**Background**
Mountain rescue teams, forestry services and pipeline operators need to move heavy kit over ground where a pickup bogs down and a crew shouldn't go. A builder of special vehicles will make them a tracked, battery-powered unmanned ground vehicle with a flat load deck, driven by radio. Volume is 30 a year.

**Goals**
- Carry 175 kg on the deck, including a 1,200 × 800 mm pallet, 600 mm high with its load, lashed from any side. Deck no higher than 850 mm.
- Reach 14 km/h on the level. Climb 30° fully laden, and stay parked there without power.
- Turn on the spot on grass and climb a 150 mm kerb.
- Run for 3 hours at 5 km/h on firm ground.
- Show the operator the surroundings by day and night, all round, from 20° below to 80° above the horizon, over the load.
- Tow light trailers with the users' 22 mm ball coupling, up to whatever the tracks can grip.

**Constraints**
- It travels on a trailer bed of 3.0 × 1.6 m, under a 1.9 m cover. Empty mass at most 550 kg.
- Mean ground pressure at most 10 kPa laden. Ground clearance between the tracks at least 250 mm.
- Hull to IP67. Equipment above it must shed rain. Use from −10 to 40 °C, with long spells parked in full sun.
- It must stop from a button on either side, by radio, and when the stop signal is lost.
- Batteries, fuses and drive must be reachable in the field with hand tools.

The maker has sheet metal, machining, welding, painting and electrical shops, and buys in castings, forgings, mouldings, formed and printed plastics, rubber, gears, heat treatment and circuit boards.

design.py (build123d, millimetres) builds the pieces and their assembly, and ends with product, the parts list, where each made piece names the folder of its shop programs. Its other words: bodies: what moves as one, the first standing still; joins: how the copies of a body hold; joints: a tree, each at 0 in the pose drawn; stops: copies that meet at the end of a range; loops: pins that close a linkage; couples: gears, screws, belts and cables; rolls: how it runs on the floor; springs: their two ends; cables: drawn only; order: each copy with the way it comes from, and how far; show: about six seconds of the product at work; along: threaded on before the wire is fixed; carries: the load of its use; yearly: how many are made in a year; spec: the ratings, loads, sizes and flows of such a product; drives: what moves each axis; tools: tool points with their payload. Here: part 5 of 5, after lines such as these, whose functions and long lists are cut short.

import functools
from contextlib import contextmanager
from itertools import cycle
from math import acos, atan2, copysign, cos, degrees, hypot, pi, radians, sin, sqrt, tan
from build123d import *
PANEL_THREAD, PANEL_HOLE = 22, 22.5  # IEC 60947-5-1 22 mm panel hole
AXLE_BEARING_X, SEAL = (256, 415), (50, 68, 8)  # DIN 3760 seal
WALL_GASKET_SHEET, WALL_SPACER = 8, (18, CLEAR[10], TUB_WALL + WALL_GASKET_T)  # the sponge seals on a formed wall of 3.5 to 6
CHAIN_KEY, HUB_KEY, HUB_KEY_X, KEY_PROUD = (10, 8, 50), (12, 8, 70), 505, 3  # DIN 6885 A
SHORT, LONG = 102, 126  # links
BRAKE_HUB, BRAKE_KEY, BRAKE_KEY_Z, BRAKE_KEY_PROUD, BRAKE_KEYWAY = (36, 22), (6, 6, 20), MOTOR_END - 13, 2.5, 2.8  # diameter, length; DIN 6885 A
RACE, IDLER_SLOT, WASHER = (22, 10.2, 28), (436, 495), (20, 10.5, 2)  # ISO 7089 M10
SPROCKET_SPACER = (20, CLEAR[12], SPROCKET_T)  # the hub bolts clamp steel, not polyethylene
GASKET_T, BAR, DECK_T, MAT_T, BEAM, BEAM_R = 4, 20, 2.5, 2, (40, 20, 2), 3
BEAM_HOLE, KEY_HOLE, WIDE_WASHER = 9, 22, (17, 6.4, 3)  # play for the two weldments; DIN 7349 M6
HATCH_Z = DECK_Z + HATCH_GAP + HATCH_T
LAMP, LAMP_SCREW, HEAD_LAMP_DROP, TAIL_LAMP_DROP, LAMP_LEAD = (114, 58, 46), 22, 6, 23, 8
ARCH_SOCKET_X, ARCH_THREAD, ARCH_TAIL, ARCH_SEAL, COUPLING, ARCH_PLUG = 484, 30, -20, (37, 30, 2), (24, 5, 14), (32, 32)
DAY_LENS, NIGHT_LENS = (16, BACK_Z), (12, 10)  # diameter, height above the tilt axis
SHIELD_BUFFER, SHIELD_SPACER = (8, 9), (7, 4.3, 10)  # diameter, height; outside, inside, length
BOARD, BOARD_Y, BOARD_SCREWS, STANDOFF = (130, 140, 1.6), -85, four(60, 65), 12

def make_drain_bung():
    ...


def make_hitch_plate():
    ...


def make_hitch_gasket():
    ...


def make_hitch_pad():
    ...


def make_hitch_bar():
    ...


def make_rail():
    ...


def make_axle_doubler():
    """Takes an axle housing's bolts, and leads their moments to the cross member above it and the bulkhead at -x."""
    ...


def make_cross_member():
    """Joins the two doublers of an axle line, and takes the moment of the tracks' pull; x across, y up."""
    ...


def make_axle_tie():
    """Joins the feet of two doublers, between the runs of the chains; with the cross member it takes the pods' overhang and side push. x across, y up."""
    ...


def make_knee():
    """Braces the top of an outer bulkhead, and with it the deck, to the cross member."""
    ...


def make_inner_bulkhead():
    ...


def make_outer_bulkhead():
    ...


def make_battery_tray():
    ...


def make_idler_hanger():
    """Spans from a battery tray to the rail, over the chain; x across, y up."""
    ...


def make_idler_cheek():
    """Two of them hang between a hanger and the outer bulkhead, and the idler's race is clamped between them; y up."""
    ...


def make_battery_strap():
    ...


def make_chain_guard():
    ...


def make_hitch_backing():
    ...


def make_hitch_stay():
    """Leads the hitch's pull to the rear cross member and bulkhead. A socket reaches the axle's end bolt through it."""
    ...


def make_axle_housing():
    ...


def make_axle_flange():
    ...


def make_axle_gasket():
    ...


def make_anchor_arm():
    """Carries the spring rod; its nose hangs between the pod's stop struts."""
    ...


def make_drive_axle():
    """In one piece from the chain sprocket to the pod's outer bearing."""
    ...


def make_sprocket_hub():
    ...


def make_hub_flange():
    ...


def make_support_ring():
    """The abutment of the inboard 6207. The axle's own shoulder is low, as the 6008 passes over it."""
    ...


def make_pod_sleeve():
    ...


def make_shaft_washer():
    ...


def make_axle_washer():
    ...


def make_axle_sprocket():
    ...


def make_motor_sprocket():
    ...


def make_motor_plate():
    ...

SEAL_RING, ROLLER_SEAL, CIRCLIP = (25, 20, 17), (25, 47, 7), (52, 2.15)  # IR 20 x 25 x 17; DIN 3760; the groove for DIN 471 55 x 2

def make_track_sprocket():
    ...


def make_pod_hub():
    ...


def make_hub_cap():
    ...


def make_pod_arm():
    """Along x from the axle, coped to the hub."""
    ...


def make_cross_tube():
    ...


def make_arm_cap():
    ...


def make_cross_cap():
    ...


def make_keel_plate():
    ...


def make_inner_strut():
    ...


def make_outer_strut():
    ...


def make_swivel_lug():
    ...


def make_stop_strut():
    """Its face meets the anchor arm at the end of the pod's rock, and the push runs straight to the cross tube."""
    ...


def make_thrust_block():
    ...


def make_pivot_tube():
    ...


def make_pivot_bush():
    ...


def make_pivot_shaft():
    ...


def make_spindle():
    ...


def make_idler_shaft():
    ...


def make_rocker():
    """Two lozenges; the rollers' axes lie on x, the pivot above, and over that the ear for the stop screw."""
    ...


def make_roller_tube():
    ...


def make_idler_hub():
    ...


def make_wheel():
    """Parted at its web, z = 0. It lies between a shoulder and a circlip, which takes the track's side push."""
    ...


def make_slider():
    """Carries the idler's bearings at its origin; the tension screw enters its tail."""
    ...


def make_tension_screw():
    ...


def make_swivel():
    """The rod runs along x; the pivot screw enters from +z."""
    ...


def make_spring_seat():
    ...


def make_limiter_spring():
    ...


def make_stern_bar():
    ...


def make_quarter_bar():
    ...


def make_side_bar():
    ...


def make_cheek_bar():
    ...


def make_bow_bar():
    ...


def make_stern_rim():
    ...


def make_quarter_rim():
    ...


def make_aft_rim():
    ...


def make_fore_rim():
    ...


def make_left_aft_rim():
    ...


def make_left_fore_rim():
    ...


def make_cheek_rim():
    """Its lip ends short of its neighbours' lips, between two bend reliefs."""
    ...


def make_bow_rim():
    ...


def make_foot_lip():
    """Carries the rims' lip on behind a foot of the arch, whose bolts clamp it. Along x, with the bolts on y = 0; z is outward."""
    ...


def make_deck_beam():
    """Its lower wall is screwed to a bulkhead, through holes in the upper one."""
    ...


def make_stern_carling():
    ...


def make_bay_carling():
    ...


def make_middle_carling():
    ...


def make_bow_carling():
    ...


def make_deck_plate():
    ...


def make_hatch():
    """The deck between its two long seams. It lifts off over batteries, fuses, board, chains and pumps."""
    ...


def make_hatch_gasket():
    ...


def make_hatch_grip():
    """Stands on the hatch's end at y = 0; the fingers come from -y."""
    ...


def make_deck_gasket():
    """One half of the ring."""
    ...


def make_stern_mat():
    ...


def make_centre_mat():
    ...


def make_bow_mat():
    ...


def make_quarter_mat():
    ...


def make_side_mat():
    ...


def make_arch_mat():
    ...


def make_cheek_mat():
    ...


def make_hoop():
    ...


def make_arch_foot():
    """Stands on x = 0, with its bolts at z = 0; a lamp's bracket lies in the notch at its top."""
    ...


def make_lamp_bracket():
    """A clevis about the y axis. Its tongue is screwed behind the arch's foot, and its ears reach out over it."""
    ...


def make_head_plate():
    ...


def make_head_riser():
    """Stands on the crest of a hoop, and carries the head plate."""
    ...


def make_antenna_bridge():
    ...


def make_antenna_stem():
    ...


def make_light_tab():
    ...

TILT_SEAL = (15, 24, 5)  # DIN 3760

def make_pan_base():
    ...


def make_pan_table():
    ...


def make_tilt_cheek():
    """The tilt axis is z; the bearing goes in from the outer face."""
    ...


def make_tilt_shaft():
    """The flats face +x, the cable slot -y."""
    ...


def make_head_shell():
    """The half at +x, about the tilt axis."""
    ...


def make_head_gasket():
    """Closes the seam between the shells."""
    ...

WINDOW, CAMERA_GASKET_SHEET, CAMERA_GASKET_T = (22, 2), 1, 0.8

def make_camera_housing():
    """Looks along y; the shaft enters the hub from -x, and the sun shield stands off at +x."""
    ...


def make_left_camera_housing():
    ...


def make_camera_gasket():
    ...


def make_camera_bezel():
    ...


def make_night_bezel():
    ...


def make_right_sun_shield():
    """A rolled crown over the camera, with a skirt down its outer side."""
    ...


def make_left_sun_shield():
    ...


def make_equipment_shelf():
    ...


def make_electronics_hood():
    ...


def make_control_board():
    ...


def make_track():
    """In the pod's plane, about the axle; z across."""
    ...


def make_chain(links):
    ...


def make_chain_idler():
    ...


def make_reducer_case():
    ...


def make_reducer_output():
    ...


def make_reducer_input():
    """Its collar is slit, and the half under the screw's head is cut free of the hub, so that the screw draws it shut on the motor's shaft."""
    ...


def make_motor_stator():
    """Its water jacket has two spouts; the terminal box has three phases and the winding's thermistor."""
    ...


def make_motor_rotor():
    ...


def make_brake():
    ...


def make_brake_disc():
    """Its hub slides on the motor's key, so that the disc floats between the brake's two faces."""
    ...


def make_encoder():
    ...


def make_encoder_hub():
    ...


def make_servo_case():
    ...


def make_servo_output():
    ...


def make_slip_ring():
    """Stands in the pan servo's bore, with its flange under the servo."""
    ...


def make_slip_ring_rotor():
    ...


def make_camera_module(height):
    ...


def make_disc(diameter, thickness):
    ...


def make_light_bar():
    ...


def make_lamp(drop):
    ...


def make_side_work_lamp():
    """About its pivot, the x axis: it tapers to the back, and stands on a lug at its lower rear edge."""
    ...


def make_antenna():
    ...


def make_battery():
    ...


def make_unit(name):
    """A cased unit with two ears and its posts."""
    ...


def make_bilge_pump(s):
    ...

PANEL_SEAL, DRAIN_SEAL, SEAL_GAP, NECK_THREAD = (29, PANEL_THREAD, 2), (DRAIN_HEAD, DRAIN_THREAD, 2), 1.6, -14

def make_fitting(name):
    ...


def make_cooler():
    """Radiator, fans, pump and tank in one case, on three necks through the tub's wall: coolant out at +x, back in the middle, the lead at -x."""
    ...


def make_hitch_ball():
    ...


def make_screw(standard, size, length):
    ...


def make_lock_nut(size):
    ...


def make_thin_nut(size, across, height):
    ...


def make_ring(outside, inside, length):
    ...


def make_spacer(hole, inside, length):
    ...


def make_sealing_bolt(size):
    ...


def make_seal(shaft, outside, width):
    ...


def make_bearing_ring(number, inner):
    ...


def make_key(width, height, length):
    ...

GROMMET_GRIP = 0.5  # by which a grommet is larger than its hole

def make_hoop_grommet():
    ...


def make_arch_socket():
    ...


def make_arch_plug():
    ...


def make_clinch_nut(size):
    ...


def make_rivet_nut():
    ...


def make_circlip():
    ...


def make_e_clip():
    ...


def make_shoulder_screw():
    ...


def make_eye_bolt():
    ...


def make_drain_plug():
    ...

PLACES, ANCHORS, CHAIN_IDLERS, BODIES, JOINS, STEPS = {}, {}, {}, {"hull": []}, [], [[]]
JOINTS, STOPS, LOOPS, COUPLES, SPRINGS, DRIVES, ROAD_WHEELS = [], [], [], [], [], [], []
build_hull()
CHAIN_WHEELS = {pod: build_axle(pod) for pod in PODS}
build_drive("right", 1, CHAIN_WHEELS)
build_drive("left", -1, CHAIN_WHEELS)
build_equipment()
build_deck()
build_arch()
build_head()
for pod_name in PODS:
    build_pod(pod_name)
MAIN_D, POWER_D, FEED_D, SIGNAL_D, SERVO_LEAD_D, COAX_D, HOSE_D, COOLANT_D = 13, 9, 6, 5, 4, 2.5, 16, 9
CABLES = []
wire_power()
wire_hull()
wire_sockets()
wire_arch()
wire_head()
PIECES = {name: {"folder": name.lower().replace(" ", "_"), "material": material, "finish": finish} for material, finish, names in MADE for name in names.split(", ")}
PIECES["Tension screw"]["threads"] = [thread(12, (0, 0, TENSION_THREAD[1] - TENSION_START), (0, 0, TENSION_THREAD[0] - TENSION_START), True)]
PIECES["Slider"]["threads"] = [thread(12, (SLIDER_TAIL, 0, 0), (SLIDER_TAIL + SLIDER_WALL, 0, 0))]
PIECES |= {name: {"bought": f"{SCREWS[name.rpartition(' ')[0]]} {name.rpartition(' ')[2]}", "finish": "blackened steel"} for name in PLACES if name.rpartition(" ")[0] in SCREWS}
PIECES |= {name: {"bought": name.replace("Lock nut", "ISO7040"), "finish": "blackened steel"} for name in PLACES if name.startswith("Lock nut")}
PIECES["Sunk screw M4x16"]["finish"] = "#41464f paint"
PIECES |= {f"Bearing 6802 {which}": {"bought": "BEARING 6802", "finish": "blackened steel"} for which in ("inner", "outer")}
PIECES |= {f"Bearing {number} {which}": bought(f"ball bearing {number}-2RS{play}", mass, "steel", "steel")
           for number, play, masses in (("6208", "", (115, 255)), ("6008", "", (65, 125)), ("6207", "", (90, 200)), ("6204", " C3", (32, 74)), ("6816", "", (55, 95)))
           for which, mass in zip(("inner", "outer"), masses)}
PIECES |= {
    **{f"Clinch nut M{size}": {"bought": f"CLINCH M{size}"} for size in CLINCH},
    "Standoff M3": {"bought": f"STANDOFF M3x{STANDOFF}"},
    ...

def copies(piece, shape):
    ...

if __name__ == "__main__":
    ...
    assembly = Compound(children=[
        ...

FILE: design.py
        *copies("Drain bung", make_drain_bung()),  # Drain bung
        *copies("Rail", make_rail()),  # Rail
        *copies("Inner bulkhead", make_inner_bulkhead()),  # Inner bulkhead
        *copies("Outer bulkhead", make_outer_bulkhead()),  # Outer bulkhead
        *copies("Battery tray", make_battery_tray()),  # Battery tray
        *copies("Axle doubler", make_axle_doubler()),  # Axle doubler
        *copies("Axle tie", make_axle_tie()),  # Axle tie
        *copies("Cross member", make_cross_member()),  # Cross member
        *copies("Knee", make_knee()),  # Knee
        *copies("Idler hanger", make_idler_hanger()),  # Idler hanger
        *copies("Idler cheek", make_idler_cheek()),  # Idler cheek
        *copies("Hitch stay", make_hitch_stay()),  # Hitch stay
        *copies("Hitch backing", make_hitch_backing()),  # Hitch backing
        *copies("Hitch gasket", make_hitch_gasket()),  # Hitch gasket
        *copies("Hitch plate", make_hitch_plate()),  # Hitch plate
        *copies("Hitch pad", make_hitch_pad()),  # Hitch pad
        *copies("Hitch bar", make_hitch_bar()),  # Hitch bar
        *copies("Axle gasket", make_axle_gasket()),  # Axle gasket
        *copies("Axle housing", make_axle_housing()),  # Axle housing
        *copies("Axle flange", make_axle_flange()),  # Axle flange
        *copies("Anchor arm", make_anchor_arm()),  # Anchor arm
        *copies("Drive axle", make_drive_axle()),  # Drive axle
        *copies("Support ring", make_support_ring()),  # Support ring
        *copies("Sprocket hub", make_sprocket_hub()),  # Sprocket hub
        *copies("Hub flange", make_hub_flange()),  # Hub flange
        *copies("Axle sprocket", make_axle_sprocket()),  # Axle sprocket
        *copies("Axle washer", make_axle_washer()),  # Axle washer
        *copies("Motor plate", make_motor_plate()),  # Motor plate
        *copies("Motor sprocket", make_motor_sprocket()),  # Motor sprocket
        *copies("Shaft washer", make_shaft_washer()),  # Shaft washer
        *copies("Chain guard", make_chain_guard()),  # Chain guard
        *copies("Battery strap", make_battery_strap()),  # Battery strap
        *copies("Equipment shelf", make_equipment_shelf()),  # Equipment shelf
        *copies("Control board", make_control_board()),  # Control board
        *copies("Electronics hood", make_electronics_hood()),  # Electronics hood
        *copies("Deck gasket", make_deck_gasket()),  # Deck gasket
        *copies("Deck plate", make_deck_plate()),  # Deck plate
        *copies("Stern bar", make_stern_bar()),  # Stern bar
        *copies("Quarter bar", make_quarter_bar()),  # Quarter bar
        *copies("Side bar", make_side_bar()),  # Side bar
        *copies("Cheek bar", make_cheek_bar()),  # Cheek bar
        *copies("Bow bar", make_bow_bar()),  # Bow bar
        *copies("Deck beam", make_deck_beam()),  # Deck beam
        *copies("Stern carling", make_stern_carling()),  # Stern carling
        *copies("Bay carling", make_bay_carling()),  # Bay carling
        *copies("Middle carling", make_middle_carling()),  # Middle carling
        *copies("Bow carling", make_bow_carling()),  # Bow carling
        *copies("Stern rim", make_stern_rim()),  # Stern rim
        *copies("Quarter rim", make_quarter_rim()),  # Quarter rim
        *copies("Aft rim", make_aft_rim()),  # Aft rim
        *copies("Fore rim", make_fore_rim()),  # Fore rim
        *copies("Left aft rim", make_left_aft_rim()),  # Left aft rim
        *copies("Left fore rim", make_left_fore_rim()),  # Left fore rim
        *copies("Cheek rim", make_cheek_rim()),  # Cheek rim
        *copies("Bow rim", make_bow_rim()),  # Bow rim
        *copies("Foot lip", make_foot_lip()),  # Foot lip
        *copies("Quarter mat", make_quarter_mat()),  # Quarter mat
        *copies("Side mat", make_side_mat()),  # Side mat
        *copies("Arch mat", make_arch_mat()),  # Arch mat
        *copies("Cheek mat", make_cheek_mat()),  # Cheek mat
        *copies("Hatch gasket", make_hatch_gasket()),  # Hatch gasket
        *copies("Hatch", make_hatch()),  # Hatch
        *copies("Hatch grip", make_hatch_grip()),  # Hatch grip
        *copies("Stern mat", make_stern_mat()),  # Stern mat
        *copies("Centre mat", make_centre_mat()),  # Centre mat
        *copies("Bow mat", make_bow_mat()),  # Bow mat
        *copies("Head plate", make_head_plate()),  # Head plate
        *copies("Head riser", make_head_riser()),  # Head riser
        *copies("Hoop", make_hoop()),  # Hoop

        *copies("Arch foot", make_arch_foot()),  # Arch foot
        *copies("Antenna bridge", make_antenna_bridge()),  # Antenna bridge
        *copies("Antenna stem", make_antenna_stem()),  # Antenna stem
        *copies("Light tab", make_light_tab()),  # Light tab
        *copies("Lamp bracket", make_lamp_bracket()),  # Lamp bracket
        *copies("Pan base", make_pan_base()),  # Pan base
        *copies("Pan table", make_pan_table()),  # Pan table
        *copies("Tilt cheek", make_tilt_cheek()),  # Tilt cheek
        *copies("Tilt shaft", make_tilt_shaft()),  # Tilt shaft
        *copies("Head shell", make_head_shell()),  # Head shell
        *copies("Head gasket", make_head_gasket()),  # Head gasket
        *copies("Camera housing", make_camera_housing()),  # Camera housing
        *copies("Left camera housing", make_left_camera_housing()),  # Left camera housing
        *copies("Camera gasket", make_camera_gasket()),  # Camera gasket
        *copies("Right sun shield", make_right_sun_shield()),  # Right sun shield
        *copies("Camera bezel", make_camera_bezel()),  # Camera bezel
        *copies("Night bezel", make_night_bezel()),  # Night bezel
        *copies("Left sun shield", make_left_sun_shield()),  # Left sun shield
        *copies("Track sprocket", make_track_sprocket()),  # Track sprocket
        *copies("Pod hub", make_pod_hub()),  # Pod hub
        *copies("Pod arm", make_pod_arm()),  # Pod arm
        *copies("Arm cap", make_arm_cap()),  # Arm cap
        *copies("Cross tube", make_cross_tube()),  # Cross tube
        *copies("Inner strut", make_inner_strut()),  # Inner strut
        *copies("Outer strut", make_outer_strut()),  # Outer strut
        *copies("Keel plate", make_keel_plate()),  # Keel plate
        *copies("Thrust block", make_thrust_block()),  # Thrust block
        *copies("Swivel lug", make_swivel_lug()),  # Swivel lug
        *copies("Stop strut", make_stop_strut()),  # Stop strut
        *copies("Cross cap", make_cross_cap()),  # Cross cap
        *copies("Pivot tube", make_pivot_tube()),  # Pivot tube
        *copies("Pod sleeve", make_pod_sleeve()),  # Pod sleeve
        *copies("Pivot bush", make_pivot_bush()),  # Pivot bush
        *copies("Pivot shaft", make_pivot_shaft()),  # Pivot shaft
        *copies("Rocker", make_rocker()),  # Rocker
        *copies("Roller tube", make_roller_tube()),  # Roller tube
        *copies("Spindle", make_spindle()),  # Spindle
        *copies("Wheel", make_wheel()),  # Wheel
        *copies("Slider", make_slider()),  # Slider
        *copies("Idler shaft", make_idler_shaft()),  # Idler shaft
        *copies("Tension screw", make_tension_screw()),  # Tension screw
        *copies("Idler hub", make_idler_hub()),  # Idler hub
        *copies("Hub cap", make_hub_cap()),  # Hub cap
        *copies("Spring seat", make_spring_seat()),  # Spring seat
        *copies("Limiter spring", make_limiter_spring()),  # Limiter spring
        *copies("Swivel", make_swivel()),  # Swivel
        *copies("Drain seal", make_ring(*DRAIN_SEAL)),  # Drain seal
        *copies("Drain plug", make_drain_plug()),  # Drain plug
        *copies("Wall spacer", make_spacer(*WALL_SPACER)),  # Wall spacer
        *copies("Hitch ball", make_hitch_ball()),  # Hitch ball
        *copies("Bearing 6207 inner", make_bearing_ring("6207", inner=True)),  # Bearing 6207 inner
        *copies("Bearing 6207 outer", make_bearing_ring("6207", inner=False)),  # Bearing 6207 outer
        *copies("Bearing 6008 inner", make_bearing_ring("6008", inner=True)),  # Bearing 6008 inner
        *copies("Bearing 6008 outer", make_bearing_ring("6008", inner=False)),  # Bearing 6008 outer
        *copies("Bearing 6208 inner", make_bearing_ring("6208", inner=True)),  # Bearing 6208 inner
        *copies("Bearing 6208 outer", make_bearing_ring("6208", inner=False)),  # Bearing 6208 outer
        *copies("Axle seal", make_seal(*SEAL)),  # Axle seal
        *copies("Sealing bolt M10", make_sealing_bolt(10)),  # Sealing bolt M10
        *copies("Axle key", make_key(*CHAIN_KEY)),  # Axle key
        *copies("Hub key", make_key(*HUB_KEY)),  # Hub key
        *copies("Brake key", make_key(*BRAKE_KEY)),  # Brake key
        *copies("Reducer case", make_reducer_case()),  # Reducer case
        *copies("Reducer output", make_reducer_output()),  # Reducer output
        *copies("Reducer input", make_reducer_input()),  # Reducer input
        *copies("Motor stator", make_motor_stator()),  # Motor stator
        *copies("Motor rotor", make_motor_rotor()),  # Motor rotor
        *copies("Brake", make_brake()),  # Brake
        *copies("Brake disc", make_brake_disc()),  # Brake disc
        *copies("Encoder", make_encoder()),  # Encoder
        *copies("Encoder hub", make_encoder_hub()),  # Encoder hub
        *copies("Chain idler", make_chain_idler()),  # Chain idler
        *copies("Chain idler race", make_ring(*RACE)),  # Chain idler race
        *copies("Long chain", make_chain(LONG)),  # Long chain
        *copies("Short chain", make_chain(SHORT)),  # Short chain
        *copies("Right bilge pump", make_bilge_pump(1)),  # Right bilge pump
        *copies("Left bilge pump", make_bilge_pump(-1)),  # Left bilge pump
        *copies("Battery", make_battery()),  # Battery
        *copies("Standoff M3", make_ring(4.2, 3, STANDOFF)),  # Standoff M3
        *copies("Motor controller", make_unit("Motor controller")),  # Motor controller
        *copies("Computer", make_unit("Computer")),  # Computer
        *copies("Converter", make_unit("Converter")),  # Converter
        *copies("Contactor", make_unit("Contactor")),  # Contactor
        *copies("Fuse holder", make_unit("Fuse holder")),  # Fuse holder
        *copies("Bus bar", make_unit("Bus bar")),  # Bus bar
        *copies("Stop receiver", make_unit("Stop receiver")),  # Stop receiver
        *copies("Cooler", make_cooler()),  # Cooler
        *copies("Panel seal", make_ring(*PANEL_SEAL)),  # Panel seal
        *copies("Stop button", make_fitting("Stop button")),  # Stop button
        *copies("Brake release", make_fitting("Brake release")),  # Brake release
        *copies("Bilge outlet", make_fitting("Bilge outlet")),  # Bilge outlet
        *copies("Charging socket", make_fitting("Charging socket")),  # Charging socket
        *copies("Vent", make_fitting("Vent")),  # Vent
        *copies("Isolator", make_fitting("Isolator")),  # Isolator
        *copies("Arch socket", make_arch_socket()),  # Arch socket
        *copies("Arch plug", make_arch_plug()),  # Arch plug
        *copies("Socket seal", make_ring(*ARCH_SEAL)),  # Socket seal
        *copies("Socket nut", make_thin_nut(ARCH_THREAD, 36, 5)),  # Socket nut
        *copies("Lamp grommet", make_ring(LAMP_LEAD + GROMMET_GRIP, SIGNAL_D, BAR / 2)),  # Lamp grommet
        *copies("Work lamp", make_lamp(HEAD_LAMP_DROP)),  # Work lamp
        *copies("Sealing bolt M6", make_sealing_bolt(6)),  # Sealing bolt M6
        *copies("Tail lamp", make_lamp(TAIL_LAMP_DROP)),  # Tail lamp
        *copies("Side work lamp", make_side_work_lamp()),  # Side work lamp
        *copies("Hoop grommet", make_hoop_grommet()),  # Hoop grommet
        *copies("Light bar", make_light_bar()),  # Light bar
        *copies("Antenna", make_antenna()),  # Antenna
        *copies("Servo case", make_servo_case()),  # Servo case
        *copies("Servo output", make_servo_output()),  # Servo output
        *copies("Slip ring", make_slip_ring()),  # Slip ring
        *copies("Slip ring rotor", make_slip_ring_rotor()),  # Slip ring rotor
        *copies("Bearing 6816 inner", make_bearing_ring("6816", inner=True)),  # Bearing 6816 inner
        *copies("Bearing 6816 outer", make_bearing_ring("6816", inner=False)),  # Bearing 6816 outer
        *copies("Bearing 6802 inner", make_bearing_ring("6802", inner=True)),  # Bearing 6802 inner
        *copies("Bearing 6802 outer", make_bearing_ring("6802", inner=False)),  # Bearing 6802 outer
        *copies("Tilt seal", make_seal(*TILT_SEAL)),  # Tilt seal
        *copies("Shield spacer", make_ring(*SHIELD_SPACER)),  # Shield spacer
        *copies("Day camera", make_camera_module(DAY_LENS[1])),  # Day camera
        *copies("Camera window", make_disc(*WINDOW)),  # Camera window
        *copies("Shield buffer", make_disc(*SHIELD_BUFFER)),  # Shield buffer
        *copies("Night camera", make_camera_module(-NIGHT_LENS[1])),  # Night camera
        *copies("Sprocket spacer", make_spacer(*SPROCKET_SPACER)),  # Sprocket spacer
        *copies("Bearing 6204 inner", make_bearing_ring("6204", inner=True)),  # Bearing 6204 inner
        *copies("Bearing 6204 outer", make_bearing_ring("6204", inner=False)),  # Bearing 6204 outer
        *copies("Seal ring", make_ring(*SEAL_RING)),  # Seal ring
        *copies("Roller seal", make_seal(*ROLLER_SEAL)),  # Roller seal
        *copies("Circlip", make_circlip()),  # Circlip
        *copies("Retaining clip", make_e_clip()),  # Retaining clip
        *copies("Eye bolt", make_eye_bolt()),  # Eye bolt
        *copies("Shoulder screw", make_shoulder_screw()),  # Shoulder screw
        *copies("Track", make_track()),  # Track
        *copies("Clinch nut M6", make_clinch_nut(6)),  # Clinch nut M6
        *copies("Sunk screw M8x35", make_screw("ISO10642", 8, 35)),  # Sunk screw M8x35
        *copies("Lock nut M8", make_lock_nut(8)),  # Lock nut M8
        *copies("Bolt M12x60", make_screw("ISO4017", 12, 60)),  # Bolt M12x60
        *copies("Bolt M12x25", make_screw("ISO4017", 12, 25)),  # Bolt M12x25
        *copies("Cap screw M8x20", make_screw("ISO4762", 8, 20)),  # Cap screw M8x20
        *copies("Cap screw M6x65", make_screw("ISO4762", 6, 65)),  # Cap screw M6x65
        *copies("Cap screw M6x20", make_screw("ISO4762", 6, 20)),  # Cap screw M6x20
        *copies("Cap screw M3x10", make_screw("ISO4762", 3, 10)),  # Cap screw M3x10
        *copies("Bolt M10x25", make_screw("ISO4017", 10, 25)),  # Bolt M10x25
        *copies("Bolt M10x30", make_screw("ISO4017", 10, 30)),  # Bolt M10x30
        *copies("Bolt M8x25", make_screw("ISO4017", 8, 25)),  # Bolt M8x25
        *copies("Bolt M6x16", make_screw("ISO4017", 6, 16)),  # Bolt M6x16
        *copies("Bolt M6x12", make_screw("ISO4017", 6, 12)),  # Bolt M6x12
        *copies("Clinch nut M4", make_clinch_nut(4)),  # Clinch nut M4
        *copies("Cap screw M4x10", make_screw("ISO4762", 4, 10)),  # Cap screw M4x10
        *copies("Lock nut M6", make_lock_nut(6)),  # Lock nut M6
        *copies("Panel nut", make_thin_nut(PANEL_THREAD, 27, 5)),  # Panel nut
        *copies("Button screw M6x12", make_screw("ISO7380", 6, 12)),  # Button screw M6x12
        *copies("Rivet nut", make_rivet_nut()),  # Rivet nut
        *copies("Button screw M8x25", make_screw("ISO7380", 8, 25)),  # Button screw M8x25
        *copies("Sunk screw M4x16", make_screw("ISO10642", 4, 16)),  # Sunk screw M4x16
        *copies("Cap screw M4x16", make_screw("ISO4762", 4, 16)),  # Cap screw M4x16
        *copies("Button screw M4x20", make_screw("ISO7380", 4, 20)),  # Button screw M4x20
        *copies("Button screw M5x8", make_screw("ISO7380", 5, 8)),  # Button screw M5x8
        *copies("Button screw M5x45", make_screw("ISO7380", 5, 45)),  # Button screw M5x45
        *copies("Lock nut M5", make_lock_nut(5)),  # Lock nut M5
        *copies("Sunk screw M3x10", make_screw("ISO10642", 3, 10)),  # Sunk screw M3x10
        *copies("Set screw M4x5", make_screw("ISO4026", 4, 5)),  # Set screw M4x5
        *copies("Lock nut M12", make_lock_nut(12)),  # Lock nut M12
        *copies("Bolt M10x80", make_screw("ISO4017", 10, 80)),  # Bolt M10x80
        *copies("Lock nut M10", make_lock_nut(10)),  # Lock nut M10
        *copies("Cap screw M4x20", make_screw("ISO4762", 4, 20)),  # Cap screw M4x20
        *copies("Cap screw M6x16", make_screw("ISO4762", 6, 16)),  # Cap screw M6x16
        *copies("Cap screw M10x20", make_screw("ISO4762", 10, 20)),  # Cap screw M10x20
        *copies("Bolt M10x50", make_screw("ISO4017", 10, 50)),  # Bolt M10x50
        *copies("Washer M10", make_ring(*WASHER)),  # Washer M10
        *copies("Wide washer M6", make_ring(*WIDE_WASHER)),  # Wide washer M6
    ])

product = {
    "name": "Quad-track unmanned ground vehicle",
    "yearly": 30,
    "pieces": PIECES,
    "bodies": BODIES,
    "joins": JOINS,
    "joints": JOINTS,
    "stops": STOPS,
    "loops": LOOPS,
    "couples": COUPLES,
    "springs": SPRINGS,
    "drives": DRIVES,
    "rolls": {"along": [0, 1, 0], "wheels": ROAD_WHEELS, "driven_by": "front right roller 1"},  # the wheels run on the tracks, and it steers by their two speeds
    "tools": [{"on": "Hatch-1", "at": [0, 0, HATCH_Z + MAT_T], "payload_kg": 175}],
    "carries": [{"on": ["Hatch-1"], "newtons": 1720}],
    # 51.2 V, 135 A rated: two batteries in parallel (25 mm2 each) > 200 A fuse > isolator > contactor (50 mm2) > two motor controllers; return by the bus bar (25 mm2 each).
    #   The controllers draw 90 A each at most, and give their 140 A peak at low speed only.
    #   Each motor: three cores and a thermistor lead to its controller. Each encoder: a screened cable to its controller. Charging socket: 40 A fuse.
    #   Key feed: 15 A fuse > the isolator's second pole > converter and both controllers, which charge their capacitors from it before the contactor closes.
    # 24 V, 15 A with everything on: 20 A converter > control board, with a blade fuse for each branch.
    #   Stop loop (F1): both stop buttons and the stop receiver in series feed the contactor's coil, both brakes and both controllers' enable (3 A);
    #   the board switches the returns of coil and brakes (Q1, Q2), and reads the contactor's mirror contact.
    #   Light bars: F2, Q3; lamps: F3, Q4; bilge pumps: F4, Q5; coolers: F6; a cable each. Computer, pan and tilt servo: F5 and CAN, a cable each.
    #   Motor controllers: enable and CAN from the board. All that is on the arch passes one of the two plugs at its feet.
    # 5 V, 0.1 A: the board's regulator > microcontroller and CAN transceiver. Each of the five CAN sockets has a TVS array.
    # Cameras and satellite ports of the antennas: a coaxial cable each to the computer, which feeds them through it.
    #   Radio ports: the left antenna's to the computer, the right one's to the stop receiver.
    # Coolant, a loop a side: cooler > controller > motor's jacket > cooler.
    "cables": CABLES,
    "order": STEPS[0],
    "show": [
        {"light": True, "seconds": 0.3},
        {"move": {"right drive": -720, "left drive": -720, "pan": 130}, "seconds": 2.2},
        {"move": {"pan": 230, "tilt": 70}, "seconds": 1.7},
        {"move": {"right drive": 0, "left drive": 0, "pan": 360, "tilt": 0}, "seconds": 2.2},
    ],
    "spec": {
        "grams": 415000,
        "size": [1372, 2664, 1781],
        "volts": 51.2,
        "ip": 67,  # the hull; the camera head only sheds rain
        "loads": [
            {"on": "Hitch bar-1", "newtons": 4750, "way": [0, -1, 0]},  # all that the tracks grip, fully laden
            {"joint": "front right pod", "newton_metres": 740},  # a quarter of the laden weight on one idler
        ],
    },
}
